**Kick-off: hollow joint actuator for small robot arms**

We need a self-contained rotary joint for small robot arms: motor, gear and drive electronics in one round body, with a hole through the middle for the cables of the joints further out. Our dealers sell to universities and small automation firms that build their own arms, and these want a joint that bolts on and plugs in. Plan on 1,000 a year.

**Duty.** 7.8 N m continuously at 180°/s, with peaks of 28 N m. The load is 3 kg, up to 0.2 m off the axis and 0.1 m in front of the output face. Lost motion may be 0.1 mm at 0.2 m radius. Use is indoors, up to 35 °C, and no grease may get out.

**Room.** At most 80 mm across, 70 mm long over everything that stands proud, and 800 g. A cable bundle of 11 mm must pass through.

**Links.** The fixed link is an aluminium ring round the output, with a 60 mm opening and eight M2.5 screws, 45° apart on a 65 mm circle. Their heads reach 8 mm above our body's face, and the driven link must pass over them. The driven link has four holes for 2.5 mm dowels standing 2 mm proud, 90° apart on a 47.5 mm circle, and an M3 screw 30° either side of each.

**Electrical.** 48 V DC, 60 W continuous. Power and CAN at 1 Mbit/s arrive on one XT30(2+2) plug and go on to the next joint by another. Fuse and stop button are in the arm's supply. The joint must know its true angle at power-up, without moving.

**Service.** A dealer must be able to change the electronics with hand tools, without opening the gear.

We have our own machining and assembly shop, and regular suppliers for castings, forgings, plastic and rubber mouldings, sheet metal, springs, gears, bearings, heat treatment, grinding, plating, magnets, motors and circuit boards.

**Design reasoning**

**What the load asks**

The payload weighs 3 × 9.81 = 29 N. At 0.2 m it takes 5.9 N m, so the continuous 7.8 N m leaves 1.9 N m for speeding up. The peak of 28 N m puts 28 / 0.02375 = 1.18 kN round the driven link's 47.5 mm circle. 180°/s is 30 rpm, so the continuous output is 7.8 × 3.14 = 24.5 W.

**Turning 28 N m round a cable**

Direct drive is out. With a 60 mm air gap, 30 mm of iron and about 20 kPa of shear, a motor gives 2π × 0.03² × 0.03 × 20,000 = 3.4 N m. Planetary stages could reach the ratio, but not the lost motion: with a 70 mm ring gear, the largest an 80 mm body could hold, 0.02 mm of clearance in the last mesh is 0.02 × 200 / 35 = 0.11 mm at 0.2 m.

That leaves a strain wave gear. A size 14 set is rated at 7.8 N m at 2,000 rpm, with 28 N m peak. I take the hat form, because a cup has its bolt circle on the floor, where the rotor shaft and its seal must pass. A short hat would save length but carries only about 5.4 and 19 N m, so I use the standard 23.5 mm length. The hat is held by its brim and the circular spline turns. With 200 and 202 teeth the ratio is 202 / 2 = 101, and the rotor runs at 3,030 rpm.

At 65% gear efficiency and 0.02 N m of seal drag, the motor must give 7.8 / 101 / 0.65 + 0.02 = 0.14 N m. At peak, with 75%, it is 0.39 N m. A frameless 50 × 8 mm motor gives 0.25 and 0.7 N m. I choose an inner rotor, so that the stator is bonded straight into the finned housing; an outer rotor would leave the hot windings on the inside.

The bundle must not rub on a shaft at 3,030 rpm. The output flange therefore carries a tube of 13 mm bore and 14.7 mm outside, which runs back through the rotor's 15.5 mm bore with 0.4 mm of air all round. The flange holds it central at the root, and a small ball bearing does so at the tail. A second, sealed one between the tube and the gear's wave generator keeps the grease in.

The wave generator sits on the shaft's nose with 0.15 mm of float each side and is driven by an Oldham ring, so the motor's bearing fits do not set the tooth mesh. A retaining ring takes its thrust of about 40 N.

**Holding the output**

The output bearing's middle lies 18 mm behind the output face, so the payload is up to √(0.2² + 0.118²) = 0.232 m from it. In the worst pose it tilts the output by 29.4 × 0.232 = 6.8 N m. Two thin ball bearings of 50 × 65 × 7 would take 14 mm of length, and their outside lands on the fixed link's screw circle. One crossed roller bearing of 50 × 61 × 5 fits inside it. The tilt is worth 2 × 6.8 / 0.0555 = 245 N, and with the weight about 275 N, against a capacity of 2.4 kN.

The torque's path is short. Eight M3 screws clamp the flange to the circular spline. Each must hold 1,179 / 8 = 147 N, which at a friction of 0.15 needs 1 kN of preload; an M3 of class 8.8 gives about 2 kN. The four dowels have play in the spline and carry nothing there unless the flange slips.

On the fixed side, three 2.5 mm pins stand in radial slots of the brim and take 28 / 0.03275 / 3 = 285 N each, or 58 MPa in shear. The slots are H7 on m6 pins, so the loosest fit is 0.008 mm, or 0.05 mm at 0.2 m. The pins sit in the front housing, to which the link bolts, so the motor housing sees only the motor's own torque.

**Two angles and a driver in the tail**

An encoder on the rotor alone cannot tell which of 101 turns it is in. Counting turns with a battery fails when the battery does, so I put a second absolute encoder on the tube's tail. Both magnet rings lie in one plane, one inside the other, 0.4 mm above sensors on the driver board. That saves a second board and its wiring. A 0.5 mm steel shield keeps the windings' field away.

The board is roughly round, with a 17 mm hole. Its two XT30(2+2) sockets open on opposite sides of the cover. The motor's three phase leads and the thermistor pair pass a rubber-lined window in the rear plate and end in plugs under the board. None of these leads crosses the moving joint. A silicone pad takes heat from the outer three of the six MOSFETs into the rear plate.

**Getting rid of 25 W**

At full continuous duty the gear loses 24.5 / 0.65 − 24.5 = 13 W and the seals 0.02 × 317 = 6 W. I allow 6 W for windings and driver. The body has about 0.027 m² of surface with its four grooves. At 10 W/m²K that means 25 / 0.27 = 93 K of rise in still air, so the aluminium link has to carry most of the heat away. At 35 °C the bare body would reach 128 °C and burn a hand, so the controller slows the joint by its winding thermistor, without cutting the torque that holds the load. The reading at which it starts has to be found before release, by measuring the body's surface too, and may cost continuous speed on a poor link.

**Making it**

The two housings, rear plate and cover are 6061-T6, turned, milled and black anodised. Die castings would still need every bearing seat, register and thread machined, which at 1,000 a year leaves little for the dies to save. Turning asks for plain concentric steps, with each bearing seat cut together with the register that must match it. Rim screw heads sit in notches open to the outside, since a closed counterbore on the 65.5 mm circle would leave 0.15 mm of wall.

Flange, bearing spacer and clamp ring are 7075-T6. The rotor shaft is 42CrMo4. Its seal lip runs at 4 m/s, so the land must be hardened, which isn't in the model yet. Shield and bearing retainer are cut by laser. Gear, motor, bearings, seals and magnet rings are bought; the gear maker cuts the brim, circular spline and wave generator hub to my drawing.

**Building and servicing**

There are two halves. The motor half gets its stator, rotor, rear plate and motor encoder. The gear half gets the output bearing, circular spline and flexspline, with a shim picked by gauge behind the bearing. Eight M2 screws join them. The wave generator then goes in from the open toothed end, followed by the flange. The output encoder, board and cover go on from behind.

To change the electronics, a dealer takes out four cover screws, two lead plugs and four board screws. The board slides off over the 16.35 mm encoder sleeve, and the gear stays shut. The new board's sensors then need calibrating.

**Check against the brief**

- Torque and speed: the motor has room, but the gear works at its full rated torque and at 1.5 times the 2,000 rpm behind that rating, which costs a third of its rated hours. Winding and surface temperatures at 35 °C are to be tested on an aluminium link.
- Payload: the static load is met, at 5.9 of 7.8 N m.
- Lost motion: to be tested. The brim's fit may use half of it, so the gear's own share, to be asked of its maker, and the Oldham ring's play must first be added. If the sum exceeds 0.1 mm, the brim's slots need a closer fit.
- Size: met without a brake, 70 of 80 mm across and 63 of 70 mm long over the dowels.
- Mass: met without a brake. I budgeted 650 g; the pieces add up to about 685 g of the 800 g allowed, to be weighed.
- Cable passage: met, 13 mm all the way for a bundle of 11 mm.
- Links: met. The 54.5 mm flange passes the 60 mm opening, and its face stands 9.4 mm above the body's, over 8 mm of screw heads.
- Supply: about 50 W by estimate without a brake, against 60 W, to be tested, as is CAN.
- Angle at power-up: to be tested. The sensors' row spacing and orientation must be confirmed before boards and rings are ordered.
- Grease: two lip seals, four O-rings and a sealed bearing; to be tested.
- Electronics service: met for the exchange itself; calibrating the new board's sensors at a dealer's is to be tested.
- Volume: not shown. 1,000 a year is about 20 a week; the machining and assembly hours for that, and the cost, have to be worked out.

One need is missed, and I don't accept that: the model has no brake, so a loaded arm can sink when power goes, and crush a hand below it. Before release the rotor shaft needs a spring-applied brake of at least 7.8 / 101 = 0.08 N m; whether it fits into the 7 mm and 115 g still free, and what its coil adds to heat and supply, has to be worked out.

Weak spots I accept: the sockets leave the electronics end open to dust. Only 0.65 mm of wall, and 0.35 mm at its chamfered edge, stands between the front screw notches and the output seal.

The phase plug stays open: it is good for 6 A and sees about 5.6 A at peak by estimate. Its current and temperature are to be measured in the warm body, and if either is too high, a larger plug must replace it.

design.py (build123d, millimetres) builds the pieces and their assembly, and ends with product, the parts list, where each made piece names the folder of its shop programs. Its other words: bodies: what moves as one, the first standing still; joins: how the copies of a body hold; joints: a tree, each at 0 in the pose drawn; couples: gears, screws, belts and cables; cables: drawn only; order: each copy with the way it comes from, and how far; show: about six seconds of the product at work; part_of: the larger machine; yearly: how many are made in a year; spec: the ratings, loads, sizes and flows of such a product; drives: what moves each axis; tools: tool points with their payload; unit: two parts of one bought reducer or screw; tolerances: datums, sizes and fits that matter, by piece. Part 1 of 2:

FILE: design.py
"""Hollow-shaft strain wave joint, 70 mm, 101 to 1: frameless motor, two encoders and driver in one body."""

import math

from build123d import *


# The stack, from the back face to the output face
BODY_D = 70
COVER_D, COVER_H = 61.2, 11
SKIRT_H, RIM_H = 4.7, 4.6  # the rear plate's narrow and wide part
HOUSING_H = 14.8
BRIM_H = 2.5
FRONT_H = 14
FLANGE_GAP = 1.3
FLANGE_D, FLANGE_H = 54.5, 8.1
BORE_D = 13
Z_PLATE = COVER_H
Z_HOUSING = Z_PLATE + SKIRT_H + RIM_H
Z_BRIM = Z_HOUSING + HOUSING_H
Z_FRONT = Z_BRIM + BRIM_H
Z_FLANGE = Z_FRONT + FRONT_H + FLANGE_GAP
HEIGHT = Z_FLANGE + FLANGE_H

# Edges, fits and threads
EDGE, LEAD = 0.2, 0.3  # a broken edge; the lead-in of a seat or spigot
FIT, BOND, PRESS = 0.03, 0.05, 0.015  # play of a centring fit and of a bonded seat; grip of a pressed bearing
SLIP, SEAL_GRIP = 0.015, 0.2  # play of a bearing ring that is pushed in by hand; oversize of a lip seal's rubber rim
NIP = 0.15  # by which a clamp stands off its seat, so that it bears on the narrowest bearing ring too
PITCH = {2: 0.4, 2.5: 0.45, 3: 0.5}
M2_CLEAR, M2_BORE, M2_SINK = 2.2, 4.2, 4.5  # clearance hole, counterbore, countersink
CORD, GLAND_W, GLAND_H = 1, 1.5, 0.75  # O-rings and their grooves

# Output face
FLANGE_TURN = 54.5  # where the first pin stands
FLANGE_PCD = 47.5
PIN_D, PIN_PROUD = 2.5, 2
PIN_L = 14  # on through the flange into the circular spline
PIN_HOLE, PIN_DRILL = PIN_D - 0.02, 2.35  # reamed tight
SPLINE_PIN_HOLE = 2.65  # with room, since the pilot centres the flange and the screws carry its torque
FLANGE_HOLE, FLANGE_BORE, FLANGE_BORE_H = 3.2, 5.8, 2.1  # for the low-head M3 screws
PIN_ANGLES = [0, 90, 180, 270]
SCREW_ANGLES = [a + side for a in PIN_ANGLES for side in (-15, 15)]  # on the flange, and on both rims
LINK_ANGLES = [a + side for a in PIN_ANGLES for side in (-30, 30)]
TUBE_D, Z_TUBE = 14.7, 7.6  # the cable tube and its end
PILOT_D, PILOT_H = 42, 2.5  # the circular spline's neck centres the flange
CAP_T, CAP_R, CAP_GAP = 1.8, 2, 0.3  # the flange is hollow over the gear's teeth: its roof, the fillet under it, and its play
TUBE_SHOULDER_D = 16.6

# Body face, rims and fins
MOUNT_PCD, MOUNT_ANGLES = 65, range(0, 360, 45)
MOUNT_DEPTH = 6
RIM_PCD = 65.5
BRIM_PIN_L, BRIM_PIN_PROUD, BRIM_PIN_ANGLES = 6, 2.3, range(30, 360, 120)  # they centre the flexspline and hold it against turning
BRIM_PIN_DEPTH = BRIM_PIN_L - BRIM_PIN_PROUD + 0.2
BRIM_SLOT_L, BRIM_SLOT_W = PIN_D + 0.2, PIN_D + 0.005  # radial, and H7 across on the m6 pin, so that the brim has no backlash and does not bind
FRONT_NOTCH_H, REAR_NOTCH_H = 3.5, 3.6
GROOVES, GROOVE_W, GROOVE_PITCH, GROOVE_FIRST = 4, 1.4, 2.25, 3
GROOVE_DEPTH = 3.5

# Lip seals as (shaft, bore, width)
OUTPUT_SEAL, SHAFT_SEAL = (53, 60, 4), (25, 30, 3)
SEAL_MARKS, SEAL_MARK_R, SEAL_MARK_TURN = 12, 28.8, 9.5
Z_OUTPUT_SEAL = Z_FRONT + FRONT_H - OUTPUT_SEAL[2] - 0.1

# Bearings as (bore, outside, width) and their heights
ROLLER, FRONT_BEARING, REAR_BEARING, TAIL_BEARING = (50, 61, 5), (25, 32, 4), (20, 27, 4), (15, 21, 4)
Z_ROLLER, Z_FRONT_BEARING, Z_REAR_BEARING, Z_TAIL_BEARING = 40.3, 29.9, 13.2, 1.2
TUBE_BEARING = TAIL_BEARING  # in the wave generator; its seals keep the grease off the tube
Z_TUBE_BEARING = HEIGHT - CAP_T - CAP_GAP - TUBE_BEARING[2]
ROLLER_LIP_D = 57  # shoulders against the outer ring
SHIM_T, SHIM_PROUD = 0.2, 0.01  # under the outer ring; picked by gauge, so that the spacer stands proud by no more than the rim screws close
SPRING_D, SPRING_BORE, SPRING_T, SPRING_H, SPRING_WAVES = 31.6, 29, 0.3, 0.8, 4  # wave spring at its working height; 30 N a mm

# Strain wave set, size 14, with the hat of standard length
FLEX_TEETH, PITCH_D, FLEX_L = 200, 35.56, 23.5
RATIO = (FLEX_TEETH + 2) // 2  # the flexspline is held, and the circular spline has two teeth more
CAM_D, CAM_LIFT = 25, 0.18
WAVE_D, WAVE_W = 34, 6  # the flexible bearing; the teeth are as wide
Z_WAVE = Z_BRIM + FLEX_L - 0.2 - WAVE_W
FLEX_BORE, FLEX_WALL = 34.4, 0.3
BRIM_REGISTER_D, BRIM_REGISTER_H = 58, 0.8  # in the brim's front face
BRIM_BORE, DIAPHRAGM_T = 50, 0.4
Z_SPLINE = Z_ROLLER + 0.9
SPLINE_BORE, SPLINE_THREAD, SPLINE_GLAND_D = 39, 6.8, PILOT_D - 2 * GLAND_H
SPACER_BORE = 56
CLAMP_D, CLAMP_H, CLAMP_PCD, CLAMP_ANGLES = 53.5, 2.8, 44.4, range(0, 360, 45)
CLAMP_BORE_H, CLAMP_THREAD = 2.1, 5.2

# The wave generator floats on the shaft's nose; an Oldham ring drives it, and a retaining ring takes its 40 N of thrust
NOSE_D, FLOAT = 18, 0.3
WAVE_HUB_D, WAVE_HUB_H, WAVE_GLAND_D = 26, 5.3, 19.6
DOG_D, DOG_FLATS, DOG_H, COUPLING_T = 24, 22, 2, 1.5  # shaft and hub each have two flats, at right angles
Z_COUPLING = Z_WAVE - WAVE_HUB_H - COUPLING_T
CLIP, CLIP_GROOVE_W, CLIP_MARGIN, Z_CLIP = (17.4, 20.2, 0.5), 0.6, 1.1, Z_WAVE + 0.3  # bore, outside, thickness
RAMP_ANGLE, RAMP_R = 20, 0.3  # lead-ins for the shaft's O-ring, at the angle of ISO 3601-2, and their rounded edges
RAMP_TAPER = 2 * math.tan(math.radians(RAMP_ANGLE))
NOSE_RAMP = (NOSE_D - CLIP[0]) / RAMP_TAPER  # at the tip, and on the unloaded side of the retaining ring's groove
HUB_RAMP = 0.6  # short enough to keep the squeeze on an O-ring that is pushed down to the Oldham ring

# Frameless motor 50 x 8
STATOR_D, STATOR_BORE, STACK_H, END_TURN = 50, 35, 8, 4
SLOTS, TOOTH_W, YOKE, SHOE = 18, 2.8, 1.6, 1.2
POLES, AIR_GAP, ROTOR_BORE, ROTOR_H = 20, 0.6, 26, 9
Z_ROTOR = Z_HOUSING + (STACK_H - ROTOR_H) / 2
LUG_R, LUG_W, LUG_H, LUG_PLAY = 27, 6, 2.5, 0.2  # the leads leave a potted lug, which keys the stator in the housing's spigot

# Inside of the motor housing
SPIGOT_D, SPIGOT_H = 58, 1.5  # into the rear plate
WINDING_ROOM_D, WINDING_ROOM_H = 48.6, 13
BOSS_D = 35.6  # round both rotor bearings, inside the end windings
NECK_D, NECK_BORE, Z_SHAFT_SEAL = 32.6, 27, 36.4
HOUSING_GLAND_D = 54

# Rotor shaft
SHAFT_BORE, COLLAR_D, SHOULDER_D = 15.5, 27.4, 22.2
SEAL_LAND_D = SHAFT_SEAL[0] - 0.1  # lets the front bearing slide up to its seat
Z_SEAL_LAND, SEAL_CONE = 41.5, 1.5  # its end, and the cone that leads the lip onto it
Z_SHAFT, NUT_PITCH, NUT_THREAD = 10.9, 0.5, 2.3  # its rear end, threaded M20 x 0.5
RELIEF_D, RELIEF_W = 19.2, 1

# Inside of the rear plate
Z_HEAT_FACE, Z_RING_ROOM, Z_WEB, Z_SHIELD = 9, 11, 12.3, 13.8
HUB_ROOM_D, REAR_LIP_D = 35.2, 25
POST_BORE, POST_X, POST_Y = 45.6, 12.2, 13.3  # a ring that is cut away but for four posts
POST_THREAD = 4.2
RETAINER_T, RETAINER_PCD, RETAINER_ANGLES = 2, 30.6, [45, 135, 225, 315]
SHIELD_T = 0.5
WINDOW_R, WINDOW_L, WINDOW_W, WINDOW_ANGLE = 25.6, 11.6, 4.6, -20  # the motor's leads pass here with their plugs on
GROMMET_WALL, GROMMET_LIP = 0.8, 0.5

# Two absolute encoders. Each ring, as (bore, outside, thickness), is ferrite on steel, with a master and a nonius track on its face.
# Each chip straddles its ring's two tracks, and reads each with a row of Hall elements; its middle reads nothing.
# The poles are so short that their field dies out before it reaches the other ring's sensor.
OUTPUT_RING, MOTOR_RING, Z_RING = (16.4, 29, 1.2), (30, 44, 2), 8.5
Z_RING_SEAT = Z_RING + OUTPUT_RING[2]
OUTPUT_SENSOR, MOTOR_SENSOR = (5, 5, 0.9), (7, 7, 0.9)  # 0.4 under the rings
MASTER_PAIRS = 32  # pole pairs of the outer track; the nonius track inside it has one less
OUTPUT_POLE, MOTOR_POLE = 1.28, 2  # the master pole's length that iC-MU and iC-MU200 are built for
OUTPUT_ROWS, MOTOR_ROWS = 3.6, 4  # from the chip's master row to its nonius row
OUTPUT_MASTER_R, MOTOR_MASTER_R = (round(MASTER_PAIRS * pole / math.pi, 2) for pole in (OUTPUT_POLE, MOTOR_POLE))
SENSORS_AT = [(OUTPUT_MASTER_R - OUTPUT_ROWS / 2, 180), (MOTOR_MASTER_R - MOTOR_ROWS / 2, 235)]  # the chip's middle, with its master row outward: radius, angle
SLEEVE_D, OUTPUT_DISC_D, OUTPUT_DISC_T, Z_OUTPUT_HUB, TAIL_FLOAT = OUTPUT_RING[0] - BOND, 26, 0.8, 0.3, 0.3
PULLER_D, PULLER_W, PULLER_COLLAR = 15, 0.8, 0.5  # a groove for a puller's claws
MOTOR_HUB_D, MOTOR_DISC_T = 34, 0.9  # it sits in a recess of its ring
SPANNER_D, SPANNER_PCD = 1.5, 24.2

# Rear cover
FLAT_Y, FLAT_H = 25, 5.8
PORT_X = (-13.2, 8.8)  # the window of the two front sockets
SLOT_L, SLOT_W, SLOT_Z = 10.7, 1.9, 7.75
WALL, FLOOR, SEAM = 1.5, 1.2, 0.1
COVER_BORE, COVER_PLAY = COVER_D - 2 * WALL, 0.15  # the tail bearing centres the cover
PORT_Y, POCKET_R, CUTOUT_R, CUTOUT_GAP = 26.2, 2.2, 1.5, 0.3
HOOD_W, HOOD_Y = 16, 26.5  # room for the rear plug's hood
COVER_BOSS_D, COVER_BORE_H, TAIL_BOSS_D, TAIL_LIP_D, TAIL_HOLE = 6, 2.6, 24, 19, 15.6
COVER_SCREW_R, COVER_SCREW_ANGLES = 26.8, [38, 142, 218, 322]

# Driver board and what sits on it
Z_BOARD, BOARD_T, BOARD_GAP, BOARD_BORE = 5.6, 1.6, 0.4, 17
Z_POST = Z_BOARD + BOARD_T
BOARD_SCREW_R, BOARD_SCREW_ANGLES = 25.4, [54, 126, 234, 306]
BOARD_TAB_Y, LEAD_SLOT_X, LEAD_SLOT_Y = 25.5, 15.5, (-15.5, -5.6)
POWER = (13.6, 12.5, 5.3)  # XT30(2+2) socket: width, length, height
POWER_PINS = [(-4.1, 2), (0.9, 2)]  # x and diameter of its two power contacts
BUS_PINS_X, PIN_ROW, ANCHOR_X = 5, 5, 5.5  # its two CAN contacts; the contacts' legs stand behind its middle, two anchors as far ahead
POWER_LEGS = [*[(x, PIN_ROW, 1.9) for x, _ in POWER_PINS], (BUS_PINS_X, PIN_ROW, 0.9), (BUS_PINS_X, PIN_ROW - 2, 0.9), (-ANCHOR_X, -PIN_ROW, 1), (ANCHOR_X, -PIN_ROW, 1)]
POWER_AT = [(1.6, -18.55, 0), (0, 21.75, 180)]  # x, y, turn
SERIAL, SERIAL_AT = (7, 4.05, 4.25), (-9, -22.85)  # JST GH, three ways
FET, FET_X, FET_Y = (3.3, 3.3, 1), (20.3, 24.6), (-1.2, 3, 7.2)  # low and high side of three half bridges
PHASE, PHASE_AT, PHASE_TURN, PHASE_PITCH = (12, 7.6, 2), (23, FET_Y[1]), -90, 2  # Pico-Lock 2.0, four ways; it opens toward the axis
PHASE_Y = [PHASE_AT[1] + k * PHASE_PITCH for k in (-1.5, -0.5, 1.5)]  # the three ways that are used
PROBE, PROBE_AT, PROBE_PITCH = (4, 4.25, 2.9), (11.2, -11.3), 1  # JST SH, two ways
PLUG_OUT, PHASE_WIRE, PROBE_WIRE = 1.5, 1.4, 0.7
PHASE_BEND, PROBE_BEND = 4.7, 2.6  # radii of the leads' slack loops
CAN_D, CAN_L, CAN_AT, CAN_GAP = 6.3, 11.2, (-15.2, -7.6, 4.5), 0.35  # the bulk capacitor lies in a slot of the board; the middle of its foot
CAN_LEGS, CAN_SLOT_X = [(2, -1.25, 0.7), (2, 1.25, 0.7)], -17.5  # beyond this, its slot opens to the cover's boss
PAD, PAD_R, PAD_SUNK = (4, 11.6, 1.5), 1.6, 0.4  # thermal pad on the outer MOSFETs, and its seat in the rear plate; squeezed by 20 %
PAD_AT = (25.2, FET_Y[1])

UP = (Align.CENTER, Align.CENTER, Align.MIN)
DOWN = (Align.CENTER, Align.CENTER, Align.MAX)


def polar(r, angles):
    return [(r * math.cos(math.radians(a)), r * math.sin(math.radians(a))) for a in angles]


def top(z):
    """A face at that height that looks up."""
    return Plane.XY.offset(z)


def under(z):
    """A face at that height that looks down; x stays, y is mirrored."""
    return Plane((0, 0, z), x_dir=(1, 0, 0), z_dir=(0, 0, -1))


def corners(profile):
    """The points (r, z) of a turned profile, whose rows are (diameter, z) or (diameter, z, chamfer)."""
    points, out = [Vector(row[0] / 2, row[1]) for row in profile], []
    for k, (row, p) in enumerate(zip(profile, points)):
        beside = (points[k - 1], points[(k + 1) % len(points)])
        out.append([p + (q - p).normalized() * row[2] for q in beside] if len(row) > 2 else [p])
    return [[(p.X, p.Y) for p in corner] for corner in out]


def section(profile):
    with BuildSketch(Plane.XZ) as half:
        with BuildLine():
            Polyline(*[p for corner in corners(profile) for p in corner], close=True)
        make_face()
    return half.sketch


def circles(part, *places):
    """The edges of a turned part at these places (diameter, z)."""
    return [edge for edge in part.edges().filter_by(GeomType.CIRCLE) if any(math.dist((2 * edge.radius, edge.arc_center.Z), place) < 0.01 for place in places)]


def tapped(d, depth):
    """Blind threads at the current locations, drilled three pitches deeper."""
    CounterSinkHole(d / 2, d / 2 + 0.1, depth, 90)
    Hole((d - PITCH[d]) / 2, depth + 3 * PITCH[d])


def notches(plane):
    """The open seats of the eight screws on a rim."""
    with BuildSketch(plane) as seats:
        for a in SCREW_ANGLES:
            with PolarLocations(RIM_PCD / 2 + M2_BORE / 2, 1, a):
                SlotCenterToCenter(M2_BORE, M2_BORE)
    return seats.sketch


def flats(plane, across, turn=0):
    """What lies outside two flats."""
    with BuildSketch(plane) as sides:
        with PolarLocations(across / 2, 2, turn):
            Rectangle(across / 2, across, align=(Align.MIN, Align.CENTER))
    return sides.sketch


def pocket(gap=0.0, radius=POCKET_R):
    """The room in the cover, between its wall, its flat and its four bosses, less a gap all round."""
    with BuildSketch() as room:
        Circle(COVER_BORE / 2 - gap)
        with Locations((0, WALL - FLAT_Y + gap)):
            Rectangle(COVER_D, COVER_D, align=(Align.CENTER, Align.MAX), mode=Mode.SUBTRACT)
        with Locations(*polar(COVER_SCREW_R, COVER_SCREW_ANGLES)):
            Circle(COVER_BOSS_D / 2 + gap, mode=Mode.SUBTRACT)
        if radius:
            fillet([v for v in room.vertices() if abs(v.Y) > 1], radius)
    return room.sketch


# Made pieces. Each profile runs up the outside, then down the inside.

CEILING, TUBE_STOP, CAP_BORE = FLANGE_H - CAP_T, FLANGE_H - CAP_T - CAP_GAP, SPLINE_GLAND_D + CAP_GAP
FLANGE = {
    "tube end": (TUBE_D, Z_TUBE - Z_FLANGE, LEAD), "tube": (TUBE_D, -1),
    "journal": (TUBE_BEARING[0] - FIT, -0.5), "journal root": (TUBE_BEARING[0] - FIT, TUBE_STOP),
    "shoulder": (TUBE_SHOULDER_D, TUBE_STOP), "shoulder root": (TUBE_SHOULDER_D, CEILING),
    "ceiling": (CAP_BORE, CEILING), "gland top": (CAP_BORE, PILOT_H + GLAND_W),
    "gland": (PILOT_D, PILOT_H + GLAND_W), "pilot mouth": (PILOT_D, 0, 0.5),
    "rim low": (FLANGE_D, 0, 0.1), "rim top": (FLANGE_D, FLANGE_H, LEAD),
    "mouth": (BORE_D, FLANGE_H, LEAD), "bore end": (BORE_D, Z_TUBE - Z_FLANGE, 0.1)}


def make_output_flange():
    with BuildPart() as flange:
        revolve(section([*FLANGE.values()]), Axis.Z)
        fillet(flange.edges().filter_by(GeomType.CIRCLE).filter_by_position(Axis.Z, CEILING - 0.1, CEILING + 0.1).sort_by(SortBy.RADIUS)[-1], CAP_R)
        with Locations(top(FLANGE_H)):
            with Locations(*polar(FLANGE_PCD / 2, SCREW_ANGLES)):
                CounterBoreHole(FLANGE_HOLE / 2, FLANGE_BORE / 2, FLANGE_BORE_H, FLANGE_H + 1)
            with Locations(*polar(FLANGE_PCD / 2, LINK_ANGLES)):  # M3 for the driven link
                CounterSinkHole(1.5, 1.6, FLANGE_H + 1, 90)
            with Locations(*polar(FLANGE_PCD / 2, PIN_ANGLES)):
                CounterSinkHole(PIN_HOLE / 2, PIN_HOLE / 2 + LEAD, FLANGE_H + 1, 90)
    return flange.part


ROLLER_TOP, SEAL_FLOOR = Z_ROLLER + ROLLER[2] - Z_FRONT, Z_OUTPUT_SEAL - Z_FRONT
FRONT = {
    "rim low": (BODY_D, 0, 0.1), "rim top": (BODY_D, FRONT_H, LEAD),
    "seal mouth": (OUTPUT_SEAL[1], FRONT_H, LEAD), "seal floor": (OUTPUT_SEAL[1], SEAL_FLOOR),
    "lip top": (ROLLER_LIP_D, SEAL_FLOOR, EDGE), "lip low": (ROLLER_LIP_D, ROLLER_TOP, EDGE),
    "seat floor": (ROLLER[1] + SLIP, ROLLER_TOP), "seat mouth": (ROLLER[1] + SLIP, 0, LEAD)}


def make_front_housing():
    with BuildPart() as front:
        revolve(section([*FRONT.values()]), Axis.Z)
        extrude(notches(top(FRONT_H)), -FRONT_NOTCH_H, mode=Mode.SUBTRACT)
        with Locations(top(FRONT_H)):
            with Locations(*polar(RIM_PCD / 2, SCREW_ANGLES)):
                Hole(M2_CLEAR / 2, FRONT_H)
            with Locations(*polar(MOUNT_PCD / 2, MOUNT_ANGLES)):  # M2.5 for the fixed link
                tapped(2.5, MOUNT_DEPTH)
        with Locations(under(0)):
            with Locations(*polar(RIM_PCD / 2, [-a for a in BRIM_PIN_ANGLES])):
                CounterSinkHole(PIN_HOLE / 2, PIN_HOLE / 2 + EDGE, BRIM_PIN_DEPTH, 90)
                Hole(PIN_DRILL / 2, BRIM_PIN_DEPTH + 0.5)
    return front.part


Z_SPACER = Z_FRONT - BRIM_REGISTER_H
SPACER_H = Z_ROLLER - SHIM_T - Z_SPACER + SHIM_PROUD
CRUSH_H, CRUSH_AT = 1.3, 0.4  # a cone crushes the O-ring into the corner of bore and brim, by 18 %; where its cord then lies
SPACER = {
    "pilot": (BRIM_REGISTER_D - FIT, 0, EDGE), "gland": (BRIM_REGISTER_D - FIT, BRIM_REGISTER_H),
    "rim low": (ROLLER[1] - FIT, BRIM_REGISTER_H + CRUSH_H), "rim top": (ROLLER[1] - FIT, SPACER_H, LEAD),
    "bore top": (SPACER_BORE, SPACER_H, 0.5), "bore low": (SPACER_BORE, 0, 0.1)}


def make_bearing_spacer():
    """Clamps the output bearing's outer ring through the shim, and leads the flexspline onto its pins"""
    with BuildPart() as spacer:
        revolve(section([*SPACER.values()]), Axis.Z)
    return spacer.part


Z_CLAMP = Z_ROLLER - CLAMP_H
CLAMP_TOP = Z_SPLINE - NIP - Z_CLAMP
CLAMP = {
    "rim low": (CLAMP_D, 0, LEAD), "rim top": (CLAMP_D, CLAMP_H, 0.1),
    "pilot root": (ROLLER[0] - FIT, CLAMP_H), "pilot": (ROLLER[0] - FIT, CLAMP_TOP, LEAD),
    "bore top": (SPLINE_BORE - 1, CLAMP_TOP, EDGE), "bore low": (SPLINE_BORE - 1, 0, LEAD)}


def make_bearing_clamp():
    """Draws the output bearing's inner ring against the circular spline"""
    with BuildPart() as clamp:
        revolve(section([*CLAMP.values()]), Axis.Z)
        with Locations(under(0)):
            with Locations(*polar(CLAMP_PCD / 2, CLAMP_ANGLES)):
                CounterBoreHole(M2_CLEAR / 2, M2_BORE / 2, CLAMP_BORE_H, CLAMP_TOP + 1)
    return clamp.part


GROOVE_Z = [GROOVE_FIRST + k * GROOVE_PITCH for k in range(GROOVES)]
FRONT_LAND = HOUSING_H - GROOVE_Z[-1] - GROOVE_W
WALL_TOP, BOSS_END = HOUSING_H + BRIM_REGISTER_H, Z_FRONT_BEARING - Z_HOUSING
SPRING_SEAT = BOSS_END + FRONT_BEARING[2] + SPRING_H
NECK_FLOOR = Z_SHAFT_SEAL - Z_HOUSING
NECK_TOP = NECK_FLOOR + SHAFT_SEAL[2] + LEAD
HOUSING = {
    "spigot": (SPIGOT_D - FIT, -SPIGOT_H, LEAD), "spigot root": (SPIGOT_D - FIT, 0),
    "rim low": (BODY_D, 0, 0.1), "rim top": (BODY_D, HOUSING_H, 0.1),
    "pilot root": (BRIM_BORE - FIT, HOUSING_H), "pilot": (BRIM_BORE - FIT, WALL_TOP, LEAD),
    "neck root": (NECK_D, WALL_TOP), "neck": (NECK_D, NECK_TOP, LEAD),
    "seal mouth": (SHAFT_SEAL[1], NECK_TOP, LEAD), "seal floor": (SHAFT_SEAL[1], NECK_FLOOR),
    "lip top": (NECK_BORE, NECK_FLOOR, EDGE), "lip low": (NECK_BORE, SPRING_SEAT, EDGE),
    "seat floor": (FRONT_BEARING[1] + SLIP, SPRING_SEAT), "seat mouth": (FRONT_BEARING[1] + SLIP, BOSS_END, LEAD),
    "room": (WINDING_ROOM_D, BOSS_END), "shoulder": (WINDING_ROOM_D, STACK_H),
    "stator floor": (STATOR_D + BOND, STACK_H), "stator mouth": (STATOR_D + BOND, -SPIGOT_H, 0.5)}


def make_motor_housing():
    with BuildPart() as housing:
        revolve(section([*HOUSING.values()]), Axis.Z)
        with BuildSketch(*[top(z) for z in GROOVE_Z]):  # cooling grooves
            Circle(BODY_D)
            Circle(BODY_D / 2 - GROOVE_DEPTH, mode=Mode.SUBTRACT)
        extrude(amount=GROOVE_W, mode=Mode.SUBTRACT)
        with BuildSketch(top(BOSS_END)):  # room for the end windings
            Circle(WINDING_ROOM_D / 2)
            Circle(BOSS_D / 2, mode=Mode.SUBTRACT)
        extrude(amount=WINDING_ROOM_H - BOSS_END, mode=Mode.SUBTRACT)
        with BuildSketch(top(HOUSING_H)):  # O-ring groove
            Circle(HOUSING_GLAND_D / 2 + GLAND_W)
            Circle(HOUSING_GLAND_D / 2, mode=Mode.SUBTRACT)
        extrude(amount=-GLAND_H, mode=Mode.SUBTRACT)
        with BuildSketch():  # keyway for the stator's lug
            with PolarLocations(LUG_R, 1, WINDOW_ANGLE):
                Rectangle(SPIGOT_D - STATOR_D, LUG_W + LUG_PLAY)
        extrude(amount=-SPIGOT_H, mode=Mode.SUBTRACT)
        for face, land in ((top(HOUSING_H), FRONT_LAND), (under(0), GROOVE_FIRST)):  # M2 through both end lands
            with Locations(face):
                with Locations(*polar(RIM_PCD / 2, SCREW_ANGLES)):
                    CounterSinkHole(1, 1.1, land + 0.5, 90)
    return housing.part


PLATE_H = SKIRT_H + RIM_H
POST_END, HEAT_FACE, RING_ROOM, WEB, SHIELD_SEAT = (z - Z_PLATE for z in (Z_POST, Z_HEAT_FACE, Z_RING_ROOM, Z_WEB, Z_SHIELD))
REAR_SEAT = Z_REAR_BEARING - Z_PLATE
BOSS_TOP = REAR_SEAT + REAR_BEARING[2] - NIP
PLATE = {
    "spigot": (COVER_BORE - COVER_PLAY, POST_END, LEAD), "spigot root": (COVER_BORE - COVER_PLAY, 0),
    "skirt": (COVER_D, 0, 0.1), "skirt root": (COVER_D, SKIRT_H),
    "rim low": (BODY_D, SKIRT_H, LEAD), "rim top": (BODY_D, PLATE_H, 0.1),
    "register mouth": (SPIGOT_D, PLATE_H, LEAD), "register floor": (SPIGOT_D, BOSS_TOP),
    "seat mouth": (REAR_BEARING[1] + SLIP, BOSS_TOP, LEAD), "seat floor": (REAR_BEARING[1] + SLIP, REAR_SEAT),
    "lip top": (REAR_LIP_D, REAR_SEAT, 0.1), "lip low": (REAR_LIP_D, WEB, 0.1),
    "room floor": (HUB_ROOM_D, WEB), "room mouth": (HUB_ROOM_D, RING_ROOM, EDGE),
    "ring room": (POST_BORE, RING_ROOM), "post": (POST_BORE, POST_END, EDGE)}


def make_rear_plate():
    with BuildPart() as plate:
        revolve(section([*PLATE.values()]), Axis.Z)
        extrude(notches(top(SKIRT_H)), REAR_NOTCH_H, mode=Mode.SUBTRACT)
        with Locations(top(PLATE_H)):
            with Locations(*polar(RIM_PCD / 2, SCREW_ANGLES)):
                Hole(M2_CLEAR / 2, RIM_H)
        with BuildSketch(top(SHIELD_SEAT)):  # room for the end windings
            Circle(SPIGOT_D / 2)
            Circle(BOSS_D / 2, mode=Mode.SUBTRACT)
        extrude(amount=BOSS_TOP - SHIELD_SEAT, mode=Mode.SUBTRACT)
        with BuildSketch(top(HEAT_FACE)):  # leaves four posts for board and cover
            Rectangle(BODY_D, 2 * POST_Y)
            Rectangle(2 * POST_X, BODY_D)
        extrude(amount=POST_END - HEAT_FACE, mode=Mode.SUBTRACT)
        with BuildSketch(top(HEAT_FACE)):
            with Locations(PAD_AT):
                RectangleRounded(PAD[0], PAD[1], PAD_R)
        extrude(amount=PAD_SUNK, mode=Mode.SUBTRACT)
        with BuildSketch(top(SHIELD_SEAT)):  # window for the motor's leads
            with PolarLocations(WINDOW_R, 1, WINDOW_ANGLE):
                SlotOverall(WINDOW_L, WINDOW_W, rotation=90)
        extrude(amount=POST_END - SHIELD_SEAT, mode=Mode.SUBTRACT)
        with Locations(under(POST_END)):
            with Locations(*polar(BOARD_SCREW_R, BOARD_SCREW_ANGLES), *polar(COVER_SCREW_R, COVER_SCREW_ANGLES)):
                tapped(2, POST_THREAD)
        with Locations(top(BOSS_TOP)):
            with Locations(*polar(RETAINER_PCD / 2, RETAINER_ANGLES)):
                CounterSinkHole(1, 1.1, BOSS_TOP - WEB + 0.5, 90)
    return plate.part


TAIL_TOP, COVER_TOP = Z_TAIL_BEARING + TAIL_BEARING[2], COVER_H - SEAM
DISH_D = 2 * (FLAT_Y - WALL) - 1  # turned out before the pocket is milled
COVER = {
    "rim low": (COVER_D, 0, LEAD), "rim top": (COVER_D, COVER_TOP, 0.1),
    "mouth": (COVER_BORE, COVER_TOP, LEAD), "bosses": (COVER_BORE, Z_POST),
    "dish": (DISH_D, Z_POST), "dish floor": (DISH_D, TAIL_TOP),
    "seat mouth": (TAIL_BEARING[1] - PRESS, TAIL_TOP, LEAD), "seat floor": (TAIL_BEARING[1] - PRESS, Z_TAIL_BEARING),
    "lip": (TAIL_LIP_D, Z_TAIL_BEARING), "lip floor": (TAIL_LIP_D, Z_TAIL_BEARING - 0.4),
    "hole top": (TAIL_HOLE, Z_TAIL_BEARING - 0.4), "hole low": (TAIL_HOLE, 0, EDGE)}
CUTOUT_W, CUTOUT_BACK = POWER[0] + 2 * CUTOUT_GAP, POWER[1] / 2 + CUTOUT_GAP
SLOT_Y = PORT_Y - 0.5  # how far in the lamp's slot is cut


def make_rear_cover():
    with BuildPart() as cover:
        revolve(section([*COVER.values()]), Axis.Z)
        with BuildSketch(top(FLOOR)):  # room for the board
            add(pocket())
            Circle(TAIL_BOSS_D / 2, mode=Mode.SUBTRACT)
        extrude(amount=Z_POST - FLOOR, mode=Mode.SUBTRACT)
        with BuildSketch():  # the flat
            with Locations((0, -FLAT_Y)):
                Rectangle(COVER_D, COVER_D, align=(Align.CENTER, Align.MAX))
        extrude(amount=FLAT_H, mode=Mode.SUBTRACT)
        with BuildSketch(top(FLOOR)):  # its window, open upward so that the cover slides over the sockets
            with Locations((sum(PORT_X) / 2, -PORT_Y)):
                RectangleRounded(PORT_X[1] - PORT_X[0], 8, CUTOUT_R, align=(Align.CENTER, Align.MIN))
        extrude(amount=Z_POST - FLOOR, mode=Mode.SUBTRACT)
        for x, y, turn in POWER_AT:  # the power sockets lie in the floor
            with BuildSketch():
                with Locations(Location((x, y), turn) * Location((0, CUTOUT_BACK))):
                    RectangleRounded(CUTOUT_W, 2 * POWER[1], CUTOUT_R, align=(Align.CENTER, Align.MAX))
            extrude(amount=FLAT_H, mode=Mode.SUBTRACT)
        with BuildSketch():
            with Locations((0, HOOD_Y)):
                RectangleRounded(HOOD_W, POWER[1], CUTOUT_R, align=(Align.CENTER, Align.MIN))
        extrude(amount=FLAT_H, mode=Mode.SUBTRACT)
        with BuildSketch(Plane.XZ.offset(SLOT_Y)):  # the status lamp shows through this slot
            with Locations((0, SLOT_Z)):
                SlotOverall(SLOT_L, SLOT_W)
        extrude(amount=COVER_D / 2 - FLAT_Y, mode=Mode.SUBTRACT)
        with Locations(under(0)):
            with Locations(*polar(COVER_SCREW_R, COVER_SCREW_ANGLES)):
                CounterBoreHole(M2_CLEAR / 2, M2_BORE / 2, COVER_BORE_H, Z_POST + 1)
    return cover.part


REAR_SHOULDER, ROTOR_START, COLLAR_TOP = (z - Z_SHAFT for z in (Z_REAR_BEARING + REAR_BEARING[2], Z_ROTOR, Z_FRONT_BEARING))
LAND_TOP, DOG_TOP, CLIP_GROOVE = (z - Z_SHAFT for z in (Z_SEAL_LAND, Z_COUPLING, Z_CLIP))
SHAFT_L, JOURNAL_TOP = CLIP_GROOVE + CLIP_GROOVE_W + CLIP_MARGIN, COLLAR_TOP + FRONT_BEARING[2] + 0.2
SHAFT = {
    "thread": (REAR_BEARING[0], 0, 0.4), "thread end": (REAR_BEARING[0], NUT_THREAD),
    "rear journal": (REAR_BEARING[0] - SLIP, NUT_THREAD + RELIEF_W), "rear journal root": (REAR_BEARING[0] - SLIP, REAR_SHOULDER),
    "shoulder": (SHOULDER_D, REAR_SHOULDER, 0.1), "shoulder root": (SHOULDER_D, ROTOR_START),
    "rotor seat": (ROTOR_BORE - FIT, ROTOR_START, LEAD), "rotor stop": (ROTOR_BORE - FIT, ROTOR_START + ROTOR_H),
    "collar low": (COLLAR_D, ROTOR_START + ROTOR_H, 0.1), "collar top": (COLLAR_D, COLLAR_TOP, 0.1),
    "front journal": (FRONT_BEARING[0] - FIT, COLLAR_TOP), "journal end": (FRONT_BEARING[0] - FIT, JOURNAL_TOP),
    "seal land": (SEAL_LAND_D, JOURNAL_TOP + LEAD), "land end": (SEAL_LAND_D, LAND_TOP),
    "dog": (DOG_D, LAND_TOP + SEAL_CONE), "dog top": (DOG_D, DOG_TOP, LEAD),
    "nose root": (NOSE_D, DOG_TOP), "nose": (NOSE_D, SHAFT_L - NOSE_RAMP), "tip": (CLIP[0], SHAFT_L),
    "bore top": (SHAFT_BORE, SHAFT_L, LEAD), "bore low": (SHAFT_BORE, 0, EDGE)}
GROOVE_RAMP = {"crest": (NOSE_D, CLIP_GROOVE - NOSE_RAMP), "flank": (NOSE_D, CLIP_GROOVE), "foot": (CLIP[0], CLIP_GROOVE)}


def make_rotor_shaft():
    """Hollow motor shaft"""
    with BuildPart() as shaft:
        revolve(section([*SHAFT.values()]), Axis.Z)
        extrude(flats(top(DOG_TOP), DOG_FLATS), -DOG_H, mode=Mode.SUBTRACT)
        for z, root, width in ((NUT_THREAD, RELIEF_D, RELIEF_W), (CLIP_GROOVE, CLIP[0], CLIP_GROOVE_W)):  # the thread's relief, the retaining ring's groove
            with BuildSketch(top(z)):
                Circle(COLLAR_D)
                Circle(root / 2, mode=Mode.SUBTRACT)
            extrude(amount=width, mode=Mode.SUBTRACT)
        revolve(section([*GROOVE_RAMP.values()]), Axis.Z, mode=Mode.SUBTRACT)
        fillet(circles(shaft, SHAFT["tip"], SHAFT["nose"], GROOVE_RAMP["crest"]), RAMP_R)
    return shaft.part


RING_SEAT = Z_RING_SEAT - Z_SHAFT
MOTOR_HUB = {
    "rim low": (MOTOR_HUB_D - FIT, RING_SEAT, EDGE), "rim top": (MOTOR_HUB_D - FIT, MOTOR_DISC_T, EDGE),
    "nose root": (SHOULDER_D, MOTOR_DISC_T), "nose": (SHOULDER_D, NUT_THREAD, 0.1),
    "thread top": (REAR_BEARING[0], NUT_THREAD), "thread low": (REAR_BEARING[0], 0),
    "recess floor": (MOTOR_RING[0], 0), "recess mouth": (MOTOR_RING[0], RING_SEAT, 0.1)}


def make_motor_encoder_hub():
    """Also the lock nut of the rear bearing, M20 x 0.5"""
    with BuildPart() as hub:
        revolve(section([*MOTOR_HUB.values()]), Axis.Z)
        with PolarLocations(SPANNER_PCD / 2, 2):  # for a pin spanner
            Hole(SPANNER_D / 2)
    return hub.part


HUB_SHOULDER, HUB_TUBE_END, HUB_RING_SEAT = (z - Z_OUTPUT_HUB for z in (TAIL_TOP + TAIL_FLOAT, Z_TUBE, Z_RING_SEAT))
OUTPUT_HUB_H, PULLER_GROOVE = HUB_RING_SEAT + OUTPUT_DISC_T, HUB_SHOULDER + PULLER_COLLAR
OUTPUT_HUB = {
    "journal": (TAIL_BEARING[0] - SLIP, 0, LEAD), "journal root": (TAIL_BEARING[0] - SLIP, HUB_SHOULDER),
    "sleeve": (SLEEVE_D, HUB_SHOULDER, EDGE), "sleeve root": (SLEEVE_D, HUB_RING_SEAT),
    "rim low": (OUTPUT_DISC_D, HUB_RING_SEAT, 0.1), "rim top": (OUTPUT_DISC_D, OUTPUT_HUB_H, 0.1),
    "socket mouth": (TUBE_D + FIT, OUTPUT_HUB_H, LEAD), "socket floor": (TUBE_D + FIT, HUB_TUBE_END),
    "bore top": (BORE_D, HUB_TUBE_END, 0.1), "bore low": (BORE_D, 0, LEAD)}


def make_output_encoder_hub():
    """Carries the cable tube on to the tail bearing"""
    with BuildPart() as hub:
        revolve(section([*OUTPUT_HUB.values()]), Axis.Z)
        with BuildSketch(top(PULLER_GROOVE)):
            Circle(SLEEVE_D)
            Circle(PULLER_D / 2, mode=Mode.SUBTRACT)
        extrude(amount=PULLER_W, mode=Mode.SUBTRACT)
    return hub.part


RETAINER_D = BOSS_D + 0.2


def make_bearing_retainer():
    """Holds the rear bearing's outer ring"""
    with BuildPart() as retainer:
        Cylinder(RETAINER_D / 2, RETAINER_T, align=UP)
        Hole(REAR_LIP_D / 2)
        with Locations(top(RETAINER_T)):
            with Locations(*polar(RETAINER_PCD / 2, RETAINER_ANGLES)):
                CounterSinkHole(M2_CLEAR / 2, M2_SINK / 2, RETAINER_T + 1, 90)
    return retainer.part


def make_magnetic_shield():
    """Keeps the end windings' field from the angle sensors"""
    with BuildPart() as shield:
        with BuildSketch() as ring:
            Circle(SPIGOT_D / 2 - EDGE)
            Circle(BOSS_D / 2 + EDGE, mode=Mode.SUBTRACT)
            with PolarLocations(WINDOW_R + WINDOW_W / 2, 1, WINDOW_ANGLE):  # open round the grommet's lip
                RectangleRounded(2 * WINDOW_W + 3 * GROMMET_LIP, WINDOW_L + 3 * GROMMET_LIP, 1.5, mode=Mode.SUBTRACT)
        extrude(amount=SHIELD_T)
    return shield.part


def make_thermal_pad():
    """Between the MOSFETs and the rear plate"""
    with BuildPart() as pad:
        with BuildSketch():
            RectangleRounded(PAD[0], PAD[1], PAD_R)
        extrude(amount=PAD[2])
    return pad.part


def make_grommet():
    """Lines the window of the rear plate; its lip lies on z = 0"""
    with BuildPart() as grommet:
        for grow, length in ((0.1, Z_HEAT_FACE - Z_SHIELD), (GROMMET_LIP, GROMMET_WALL)):
            with BuildSketch():
                SlotOverall(WINDOW_L + 2 * grow, WINDOW_W + 2 * grow, rotation=90)
                SlotOverall(WINDOW_L - 2 * GROMMET_WALL, WINDOW_W - 2 * GROMMET_WALL, rotation=90, mode=Mode.SUBTRACT)
            extrude(amount=length)
    return grommet.part


def board_outline():
    with BuildSketch() as outline:
        add(pocket(BOARD_GAP))
        with Locations((sum(PORT_X) / 2, -BOARD_TAB_Y)):  # tab over the two front sockets
            RectangleRounded(PORT_X[1] - PORT_X[0] - BOARD_GAP, 8, 0.5, align=(Align.CENTER, Align.MIN))
        with Locations((LEAD_SLOT_X, sum(LEAD_SLOT_Y) / 2)):  # open slot for the motor's leads
            RectangleRounded(20, LEAD_SLOT_Y[1] - LEAD_SLOT_Y[0], 1.5, align=(Align.MIN, Align.CENTER), mode=Mode.SUBTRACT)
        with Locations((CAN_AT[0] + CAN_GAP, CAN_AT[1])):  # and for the bulk capacitor
            RectangleRounded(20, CAN_D + 2 * CAN_GAP, 1, align=(Align.MAX, Align.CENTER), mode=Mode.SUBTRACT)
        with Locations((CAN_SLOT_X, sum(LEAD_SLOT_Y) / 2)):
            Rectangle(20, LEAD_SLOT_Y[1] - LEAD_SLOT_Y[0], align=(Align.MAX, Align.CENTER), mode=Mode.SUBTRACT)
        fillet([v for v in outline.vertices() if abs(v.Y - WALL + FLAT_Y - BOARD_GAP) < 0.01 and PORT_X[0] < v.X < PORT_X[1]], 0.8)
        Circle(BOARD_BORE / 2, mode=Mode.SUBTRACT)
    return outline.sketch


def make_driver_board():
    """Motor driver, controller and both angle sensors"""
    with BuildPart() as board:
        extrude(board_outline(), BOARD_T)
        with Locations(*polar(BOARD_SCREW_R, BOARD_SCREW_ANGLES)):
            Hole(M2_CLEAR / 2)
        for (x, y, turn), legs in (*[(place, POWER_LEGS) for place in POWER_AT], ((*CAN_AT[:2], 0), CAN_LEGS)):
            for leg_x, leg_y, d in legs:
                with Locations(Location((x, y), turn) * Location((leg_x, leg_y))):
                    Hole(d / 2)
    return board.part


# Bought pieces. The gear's teeth, 0.3 mm high, are drawn as smooth faces, and the flexspline round, about the oval that it takes

def make_flexspline():
    tube, band, floor = FLEX_BORE + 2 * FLEX_WALL, PITCH_D - 0.25, BRIM_H - BRIM_REGISTER_H
    teeth = Z_WAVE - Z_BRIM
    with BuildPart() as hat:
        revolve(section([(BRIM_BORE, 0, 0.1), (BODY_D, 0, 0.1), (BODY_D, BRIM_H, 0.1), (BRIM_REGISTER_D, BRIM_H, 0.1), (BRIM_REGISTER_D, floor),
                         (tube, floor, 0.5), (tube, teeth - 0.5), (band, teeth), (band, FLEX_L), (FLEX_BORE, FLEX_L, 0.1),
                         (FLEX_BORE, floor - DIAPHRAGM_T, 0.7), (BRIM_BORE, floor - DIAPHRAGM_T)]), Axis.Z)
        with Locations(*polar(RIM_PCD / 2, SCREW_ANGLES)):
            Hole(M2_CLEAR / 2)
        with BuildSketch():
            with PolarLocations(RIM_PCD / 2, len(BRIM_PIN_ANGLES), BRIM_PIN_ANGLES[0]):
                SlotOverall(BRIM_SLOT_L, BRIM_SLOT_W)
        extrude(amount=BRIM_H, mode=Mode.SUBTRACT)
        chamfer(hat.edges(Select.LAST).group_by(Axis.Z)[-1], EDGE)
    return hat.part


SPLINE_H = Z_FLANGE - Z_SPLINE


def make_circular_spline():
    """Its teeth lie in a neck that reaches into the flange."""
    shoulder, tips, end = Z_ROLLER + ROLLER[2] - Z_SPLINE, PITCH_D + 0.07, Z_BRIM + FLEX_L - Z_SPLINE
    with BuildPart() as ring:
        revolve(section([(ROLLER[0], 0, LEAD), (ROLLER[0], shoulder), (OUTPUT_SEAL[0], shoulder, 0.1), (OUTPUT_SEAL[0], SPLINE_H, 0.5),
                         (PILOT_D - SLIP, SPLINE_H), (PILOT_D - SLIP, SPLINE_H + PILOT_H, EDGE), (SPLINE_GLAND_D, SPLINE_H + PILOT_H), (SPLINE_GLAND_D, end, 1.2),
                         (tips, end, EDGE), (tips, end - WAVE_W), (SPLINE_BORE, end - 1.5 * WAVE_W), (SPLINE_BORE, 0, EDGE)]), Axis.Z)
        with Locations(top(SPLINE_H)):
            with Locations(*polar(FLANGE_PCD / 2, SCREW_ANGLES)):
                Hole(1.5, SPLINE_THREAD)
            with Locations(*polar(FLANGE_PCD / 2, PIN_ANGLES)):
                Hole(SPLINE_PIN_HOLE / 2, PIN_L - PIN_PROUD - FLANGE_H + 0.6)
        with Locations(*polar(CLAMP_PCD / 2, CLAMP_ANGLES)):
            Hole(1, CLAMP_THREAD)
    return ring.part


def make_wave_generator():
    """The ground oval cam with its hub, and the flexible ball bearing on it; in one piece, though the outer race stays with the flexspline"""
    race, ball, count = 1, 3.2, 23
    mid, floor, gland = (CAM_D + WAVE_D) / 4, Z_CLIP - Z_WAVE, GLAND_W - WAVE_HUB_H
    ramp = [(WAVE_GLAND_D + HUB_RAMP * RAMP_TAPER, -WAVE_HUB_H), (WAVE_GLAND_D, HUB_RAMP - WAVE_HUB_H)]
    with BuildPart() as generator:
        with BuildSketch():
            for r, mode in ((WAVE_D / 2, Mode.ADD), (WAVE_D / 2 - race, Mode.SUBTRACT), (CAM_D / 2 + race, Mode.ADD)):
                Ellipse(r + CAM_LIFT, r - CAM_LIFT, mode=mode)
        extrude(amount=WAVE_W)
        for x, y in polar(1, [360 * (k + 0.25) / count for k in range(count)]):
            with Locations((x * (mid + CAM_LIFT), y * (mid - CAM_LIFT), WAVE_W / 2)):
                Sphere(ball / 2)
        revolve(section([(0, -WAVE_HUB_H), (WAVE_HUB_D, -WAVE_HUB_H, LEAD), (WAVE_HUB_D, 0), (0, 0)]), Axis.Z)
        extrude(flats(top(-WAVE_HUB_H), DOG_FLATS, 90), DOG_H, mode=Mode.SUBTRACT)
        revolve(section([(0, -WAVE_HUB_H), *ramp, (WAVE_GLAND_D, gland), (NOSE_D + FLOAT, gland),
                         (NOSE_D + FLOAT, floor), (TUBE_BEARING[1] + SLIP, floor), (TUBE_BEARING[1] + SLIP, WAVE_W - LEAD),
                         (TUBE_BEARING[1] + 2 * LEAD, WAVE_W), (0, WAVE_W)]), Axis.Z, mode=Mode.SUBTRACT)
        fillet(circles(generator, *ramp), RAMP_R)
    return generator.part


def make_coupling_ring():
    """The set's Oldham ring: two jaws slide on the shaft's flats, and two on the hub's."""
    with BuildPart() as ring:
        Cylinder(WAVE_HUB_D / 2, COUPLING_T, align=UP)
        Hole((NOSE_D + FLOAT) / 2)
        for z, turn, way in ((0, 0, -1), (COUPLING_T, 90, 1)):
            with BuildSketch(top(z)):
                Circle(WAVE_HUB_D / 2)
                Rectangle(DOG_FLATS + FIT, 2 * WAVE_HUB_D, rotation=turn, mode=Mode.SUBTRACT)
            extrude(amount=way * (DOG_H - EDGE))
    return ring.part


def make_retaining_ring():
    with BuildPart() as ring:
        Cylinder(CLIP[1] / 2, CLIP[2], align=UP)
        Hole(CLIP[0] / 2)
        Box(CLIP[1], 1.5, CLIP[2], align=(Align.MIN, Align.CENTER, Align.MIN), mode=Mode.SUBTRACT)
    return ring.part

def make_roller_outer_ring():
    pitch, mid, vee = (ROLLER[0] + ROLLER[1]) / 2, ROLLER[2] / 2, 1.4
    with BuildPart() as ring:
        revolve(section([(ROLLER[1], 0, EDGE), (ROLLER[1], ROLLER[2], EDGE), (pitch + 0.5, ROLLER[2]), (pitch + 0.5, mid + vee),
                         (pitch + 0.5 + 2 * vee, mid), (pitch + 0.5, mid - vee), (pitch + 0.5, 0)]), Axis.Z)
    return ring.part


def make_roller_inner_ring():
    pitch, mid, vee = (ROLLER[0] + ROLLER[1]) / 2, ROLLER[2] / 2, 1.4
    with BuildPart() as ring:  # the row of crossed rollers is the ridge on this ring
        revolve(section([(ROLLER[0], 0, EDGE), (pitch - 0.5, 0), (pitch - 0.5, mid - vee), (pitch + 0.3, mid - vee), (pitch + 0.3 + 2 * vee, mid),
                         (pitch + 0.3, mid + vee), (pitch - 0.5, mid + vee), (pitch - 0.5, ROLLER[2]), (ROLLER[0], ROLLER[2], EDGE)]), Axis.Z)
    return ring.part


def make_outer_ring(bore, outside, width):
    """Of a sealed ball bearing, with its track and both seals."""
    pitch, ball = (bore + outside) / 2, (outside - bore) / 4
    land, lip = pitch + 0.7 * ball, pitch - 0.7 * ball + 0.1
    with BuildPart() as ring:
        with BuildSketch(Plane.XZ):
            add(Plane.XZ.to_local_coords(section([(outside, 0, EDGE), (outside, width, EDGE), (land, width), (land, width - 0.2), (lip, width - 0.2), (lip, width - 0.6),
                                                  (land, width - 0.6), (land, 0.6), (lip, 0.6), (lip, 0.2), (land, 0.2), (land, 0)])))
            with Locations((pitch / 2, width / 2)):
                Circle(ball / 2 + 0.02, mode=Mode.SUBTRACT)
        revolve(axis=Axis.Z)
    return ring.part


def make_inner_ring(bore, outside, width):
    """Of a sealed ball bearing, with its balls."""
    pitch, ball = (bore + outside) / 2, (outside - bore) / 4
    with BuildPart() as ring:
        revolve(section([(bore, 0, EDGE), (pitch - 0.7 * ball, 0), (pitch - 0.7 * ball, width), (bore, width, EDGE)]), Axis.Z)
        with Locations((0, 0, width / 2)):
            with PolarLocations(pitch / 2, round(0.7 * bore) + 3, 5):
                Sphere(ball / 2)
    return ring.part


def make_wave_spring():
    wave = (SPRING_H - SPRING_T) / 2
    edges = [Edge.make_spline([(x, y, wave + wave * math.cos(SPRING_WAVES * math.atan2(y, x))) for x, y in polar(d / 2, range(0, 360, 10))], periodic=True) for d in (SPRING_BORE, SPRING_D)]
    with BuildPart() as spring:
        extrude(Face.make_surface_from_curves(*edges), SPRING_T, dir=(0, 0, 1))
    return spring.part


def make_lip_seal(shaft, bore, width, marks=0):
    """Closed face up; the lip looks down, to the grease."""
    room = bore - shaft
    with BuildPart() as seal:
        revolve(section([(bore + SEAL_GRIP, 0, LEAD), (bore + SEAL_GRIP, width, EDGE), (shaft + 0.2 * room, width), (shaft + 0.15 * room, 0.7 * width), (shaft - 0.3, 0.3 * width),
                         (shaft + 0.15 * room, 0.1 * width), (shaft + 0.35 * room, 0.15 * width), (shaft + 0.4 * room, 0.7 * width),
                         (shaft + 0.7 * room, 0.7 * width), (shaft + 0.7 * room, 0)]), Axis.Z)
        if marks:
            with Locations(top(width)):
                with PolarLocations(SEAL_MARK_R, marks, SEAL_MARK_TURN):
                    Box(1.3, 1.3, 0.4, align=DOWN, mode=Mode.SUBTRACT)
    return seal.part


def make_o_ring(bore):
    with BuildPart() as ring:
        Torus((bore + CORD) / 2, CORD / 2)
    return ring.part


def make_stator_stack():
    with BuildPart() as stack:
        with BuildSketch():
            Circle(STATOR_D / 2)
            Circle(STATOR_D / 2 - YOKE, mode=Mode.SUBTRACT)
            Circle(STATOR_BORE / 2 + SHOE)
            with PolarLocations((STATOR_D + STATOR_BORE) / 4, SLOTS):
                Rectangle((STATOR_D - STATOR_BORE) / 2 - YOKE, TOOTH_W)
            Circle(STATOR_BORE / 2, mode=Mode.SUBTRACT)
            with PolarLocations(STATOR_BORE / 2, SLOTS, 180 / SLOTS):  # slot mouths
                Rectangle(3 * SHOE, SHOE, mode=Mode.SUBTRACT)
        extrude(amount=STACK_H)
    return stack.part


def make_stator_windings():
    inner, outer, wide = STATOR_BORE / 2 + SHOE + 0.2, STATOR_D / 2 - YOKE - 0.4, 6.2
    with BuildPart() as windings:
        with BuildSketch(*[Plane(Rot(0, 0, 360 * k / SLOTS) * Plane.YZ.offset(inner).location) for k in range(SLOTS)]):  # one coil on each tooth
            with Locations((0, STACK_H / 2)):
                RectangleRounded(wide, STACK_H + 2 * END_TURN - 1, 2.5)
                Rectangle(TOOTH_W, STACK_H, mode=Mode.SUBTRACT)
        extrude(amount=outer - inner)
        with BuildSketch(top(-END_TURN)):  # the ring that joins the coils into a star
            Circle(outer + 0.3)
            Circle(inner - 0.1, mode=Mode.SUBTRACT)
        extrude(amount=0.8)
        with BuildSketch(top(-LUG_H)):
            with PolarLocations(LUG_R, 1, WINDOW_ANGLE):
                Rectangle(LUG_R - outer + 1, LUG_W, align=(Align.MAX, Align.CENTER))
        extrude(amount=LUG_H - LUG_PLAY)
    return windings.part


def make_motor_rotor():
    outer = STATOR_BORE / 2 - AIR_GAP
    with BuildPart() as rotor:
        with BuildSketch():
            Circle(outer)
            Circle(ROTOR_BORE / 2, mode=Mode.SUBTRACT)
            with PolarLocations(outer, POLES):  # between the magnets
                Rectangle(4, 0.5, mode=Mode.SUBTRACT)
        extrude(amount=ROTOR_H)
    return rotor.part


def make_flat_ring(bore, outside, thickness):
    with BuildPart() as ring:
        Cylinder(outside / 2, thickness, align=UP)
        Hole(bore / 2)
    return ring.part


def make_motor_magnet_ring():
    with BuildPart() as ring:
        add(make_flat_ring(*MOTOR_RING))
        with Locations(top(MOTOR_RING[2])):
            Hole(MOTOR_HUB_D / 2, Z_RING + MOTOR_RING[2] - Z_RING_SEAT)
    return ring.part


def make_bulk_capacitor():
    """A can that lies along -x; its legs are bent up through the board."""
    with BuildPart() as can:
        with BuildSketch(Plane.YZ):
            Circle(CAN_D / 2)
        extrude(amount=-CAN_L)
        fillet(can.edges().filter_by(GeomType.CIRCLE), 0.4)
        for x, y, d in CAN_LEGS:
            with BuildLine(Plane.XZ.offset(-y)) as leg:
                FilletPolyline((0, 0), (x, 0), (x, Z_POST + 0.4 - CAN_AT[2]), radius=0.6)
            with BuildSketch(Plane.YZ):
                with Locations((y, 0)):
                    Circle(d / 2 - 0.1)
            sweep(path=leg.wire())
    return can.part


def make_chip(length, width, height):
    with BuildPart() as chip:
        Box(length, width, height, align=UP)
    return chip.part


def mouth(size):
    """The front of a socket that hangs under the board and opens toward -y; its origin is at half height."""
    return Plane((0, -size[1] / 2, -size[2] / 2), x_dir=(1, 0, 0), z_dir=(0, -1, 0))


def make_power_socket():
    """XT30(2+2) angled socket."""
    with BuildPart() as socket:
        Box(*POWER, align=DOWN)
        fillet(socket.edges().filter_by(Axis.Z).group_by(Axis.Y)[-1], 1)
        with BuildSketch(mouth(POWER)) as well:
            Rectangle(POWER[0] - 1.2, POWER[2] - 1.2)
            chamfer(well.vertices().group_by(Axis.X)[0], 1.1)  # the key
        extrude(amount=-7, mode=Mode.SUBTRACT)
        with BuildSketch(mouth(POWER).offset(-7)):
            for x, d in POWER_PINS:
                with Locations((x, 0)):
                    Circle(d / 2)
            with Locations((BUS_PINS_X, -1), (BUS_PINS_X, 1)):
                Circle(0.3)
        extrude(amount=5.5)
        for x, y, d in POWER_LEGS:
            with Locations((x, y)):
                Cylinder(d / 2 - 0.1, BOARD_T + 0.4, align=UP)
    return socket.part


def make_serial_socket():
    """JST GH side-entry socket: contacts next to the board, the latch's slot below them."""
    with BuildPart() as socket:
        Box(*SERIAL, align=DOWN)
        with BuildSketch(mouth(SERIAL)):
            with Locations((0, 1)):
                Rectangle(4.6, 1.6)
            with Locations((0, -0.95)):
                Rectangle(3, 1.2)
            with Locations((-2.5, -1.3), (2.5, -1.3)):
                Rectangle(0.6, 0.6)
        extrude(amount=-3, mode=Mode.SUBTRACT)
        with BuildSketch(mouth(SERIAL).offset(-3)):
            with Locations((0, 1)):
                with GridLocations(1.25, 0, 3, 1):
                    Rectangle(0.2, 0.6)
        extrude(amount=2)
    return socket.part


def plug_section(size, grip=0.0):
    """A plug's outline, with the two chamfers that key it."""
    with BuildSketch(mouth(size)) as outline:
        Rectangle(0.75 * size[0] + grip, 0.8 * size[2] + grip)
        chamfer(outline.vertices().group_by(Axis.Y)[0], 0.4)
    return outline.sketch


def make_lead_socket(size):
    with BuildPart() as socket:
        Box(*size, align=DOWN)
        extrude(plug_section(size), 0.7 * size[1], dir=(0, 1, 0), mode=Mode.SUBTRACT)
    return socket.part


def make_lead_plug(size):
    with BuildPart() as plug:
        extrude(plug_section(size, FIT), 0.7 * size[1], dir=(0, 1, 0))
        extrude(plug_section(size, FIT), PLUG_OUT, dir=(0, -1, 0))
    return plug.part


def make_cap_screw(d, length, head_d=3.8, head_h=2, key=1.5):
    with BuildPart() as screw:
        revolve(section([(0, -length), (d, -length, 0.6 * PITCH[d]), (d, 0), (head_d, 0), (head_d, head_h, 0.15), (0, head_h)]), Axis.Z)
        with BuildSketch(top(head_h)):
            RegularPolygon(key / 2, 6, major_radius=False)
        extrude(amount=-0.6 * head_h, mode=Mode.SUBTRACT)
    return screw.part


def make_countersunk_screw(d, length, head_d=4.48, key=1.3):
    with BuildPart() as screw:
        revolve(section([(0, -length), (d, -length, 0.5 * PITCH[d]), (d, (d - head_d) / 2), (head_d, 0), (0, 0)]), Axis.Z)
        with BuildSketch():
            RegularPolygon(key / 2, 6, major_radius=False)
        extrude(amount=-0.85, mode=Mode.SUBTRACT)
    return screw.part


def make_dowel_pin(length):
    with BuildPart() as pin:
        revolve(section([(0, 0), (PIN_D, 0, 0.25), (PIN_D, length, 0.25), (0, length)]), Axis.Z)
    return pin.part


def at(z, turn=0):
    return Location((0, 0, z), (0, 0, turn))


def hanging(z):
    """Upside down."""
    return Location((0, 0, z), (180, 0, 0))


def around(r, angles, place, turn=0):
    return [Location((x, y, 0)) * place for x, y in polar(r, [a + turn for a in angles])]


Z_WINDING = Z_HOUSING - END_TURN
Z_RETAINER = Z_REAR_BEARING + REAR_BEARING[2]
THERMISTOR, THERMISTOR_AT = (3, 2, 1), (WINDOW_R - PROBE_BEND - 1.5, -3.5)  # on the winding, beside the lug: outward, and along the window
WINDOW = at(0, WINDOW_ANGLE)

if __name__ == "__main__":
    flange_screw, pin, brim_pin = make_cap_screw(3, 12, head_d=5.5, key=2), make_dowel_pin(PIN_L), make_dowel_pin(BRIM_PIN_L)
    front_screw, rear_screw, clamp_screw, board_screw, cover_screw = (make_cap_screw(2, length) for length in (16, 4, 6, 5, 8))
    retainer_screw, power_socket, fet = make_countersunk_screw(2, 6), make_power_socket(), make_chip(*FET)
    output_sensor_at, motor_sensor_at = (at(Z_POST, a) * Location((r, 0, 0)) for r, a in SENSORS_AT)
    assembly = Compound(children=[
        at(Z_HOUSING) * make_motor_housing(),  # Motor housing-1
        at(Z_FRONT) * make_front_housing(),  # Front housing-1
        at(Z_PLATE) * make_rear_plate(),  # Rear plate-1
        at(0) * make_rear_cover(),  # Rear cover-1
        at(Z_FLANGE, FLANGE_TURN) * make_output_flange(),  # Output flange-1
        at(Z_SHAFT) * make_rotor_shaft(),  # Rotor shaft-1
        at(Z_SPACER) * make_bearing_spacer(),  # Bearing spacer-1
        at(Z_CLAMP, FLANGE_TURN) * make_bearing_clamp(),  # Bearing clamp-1
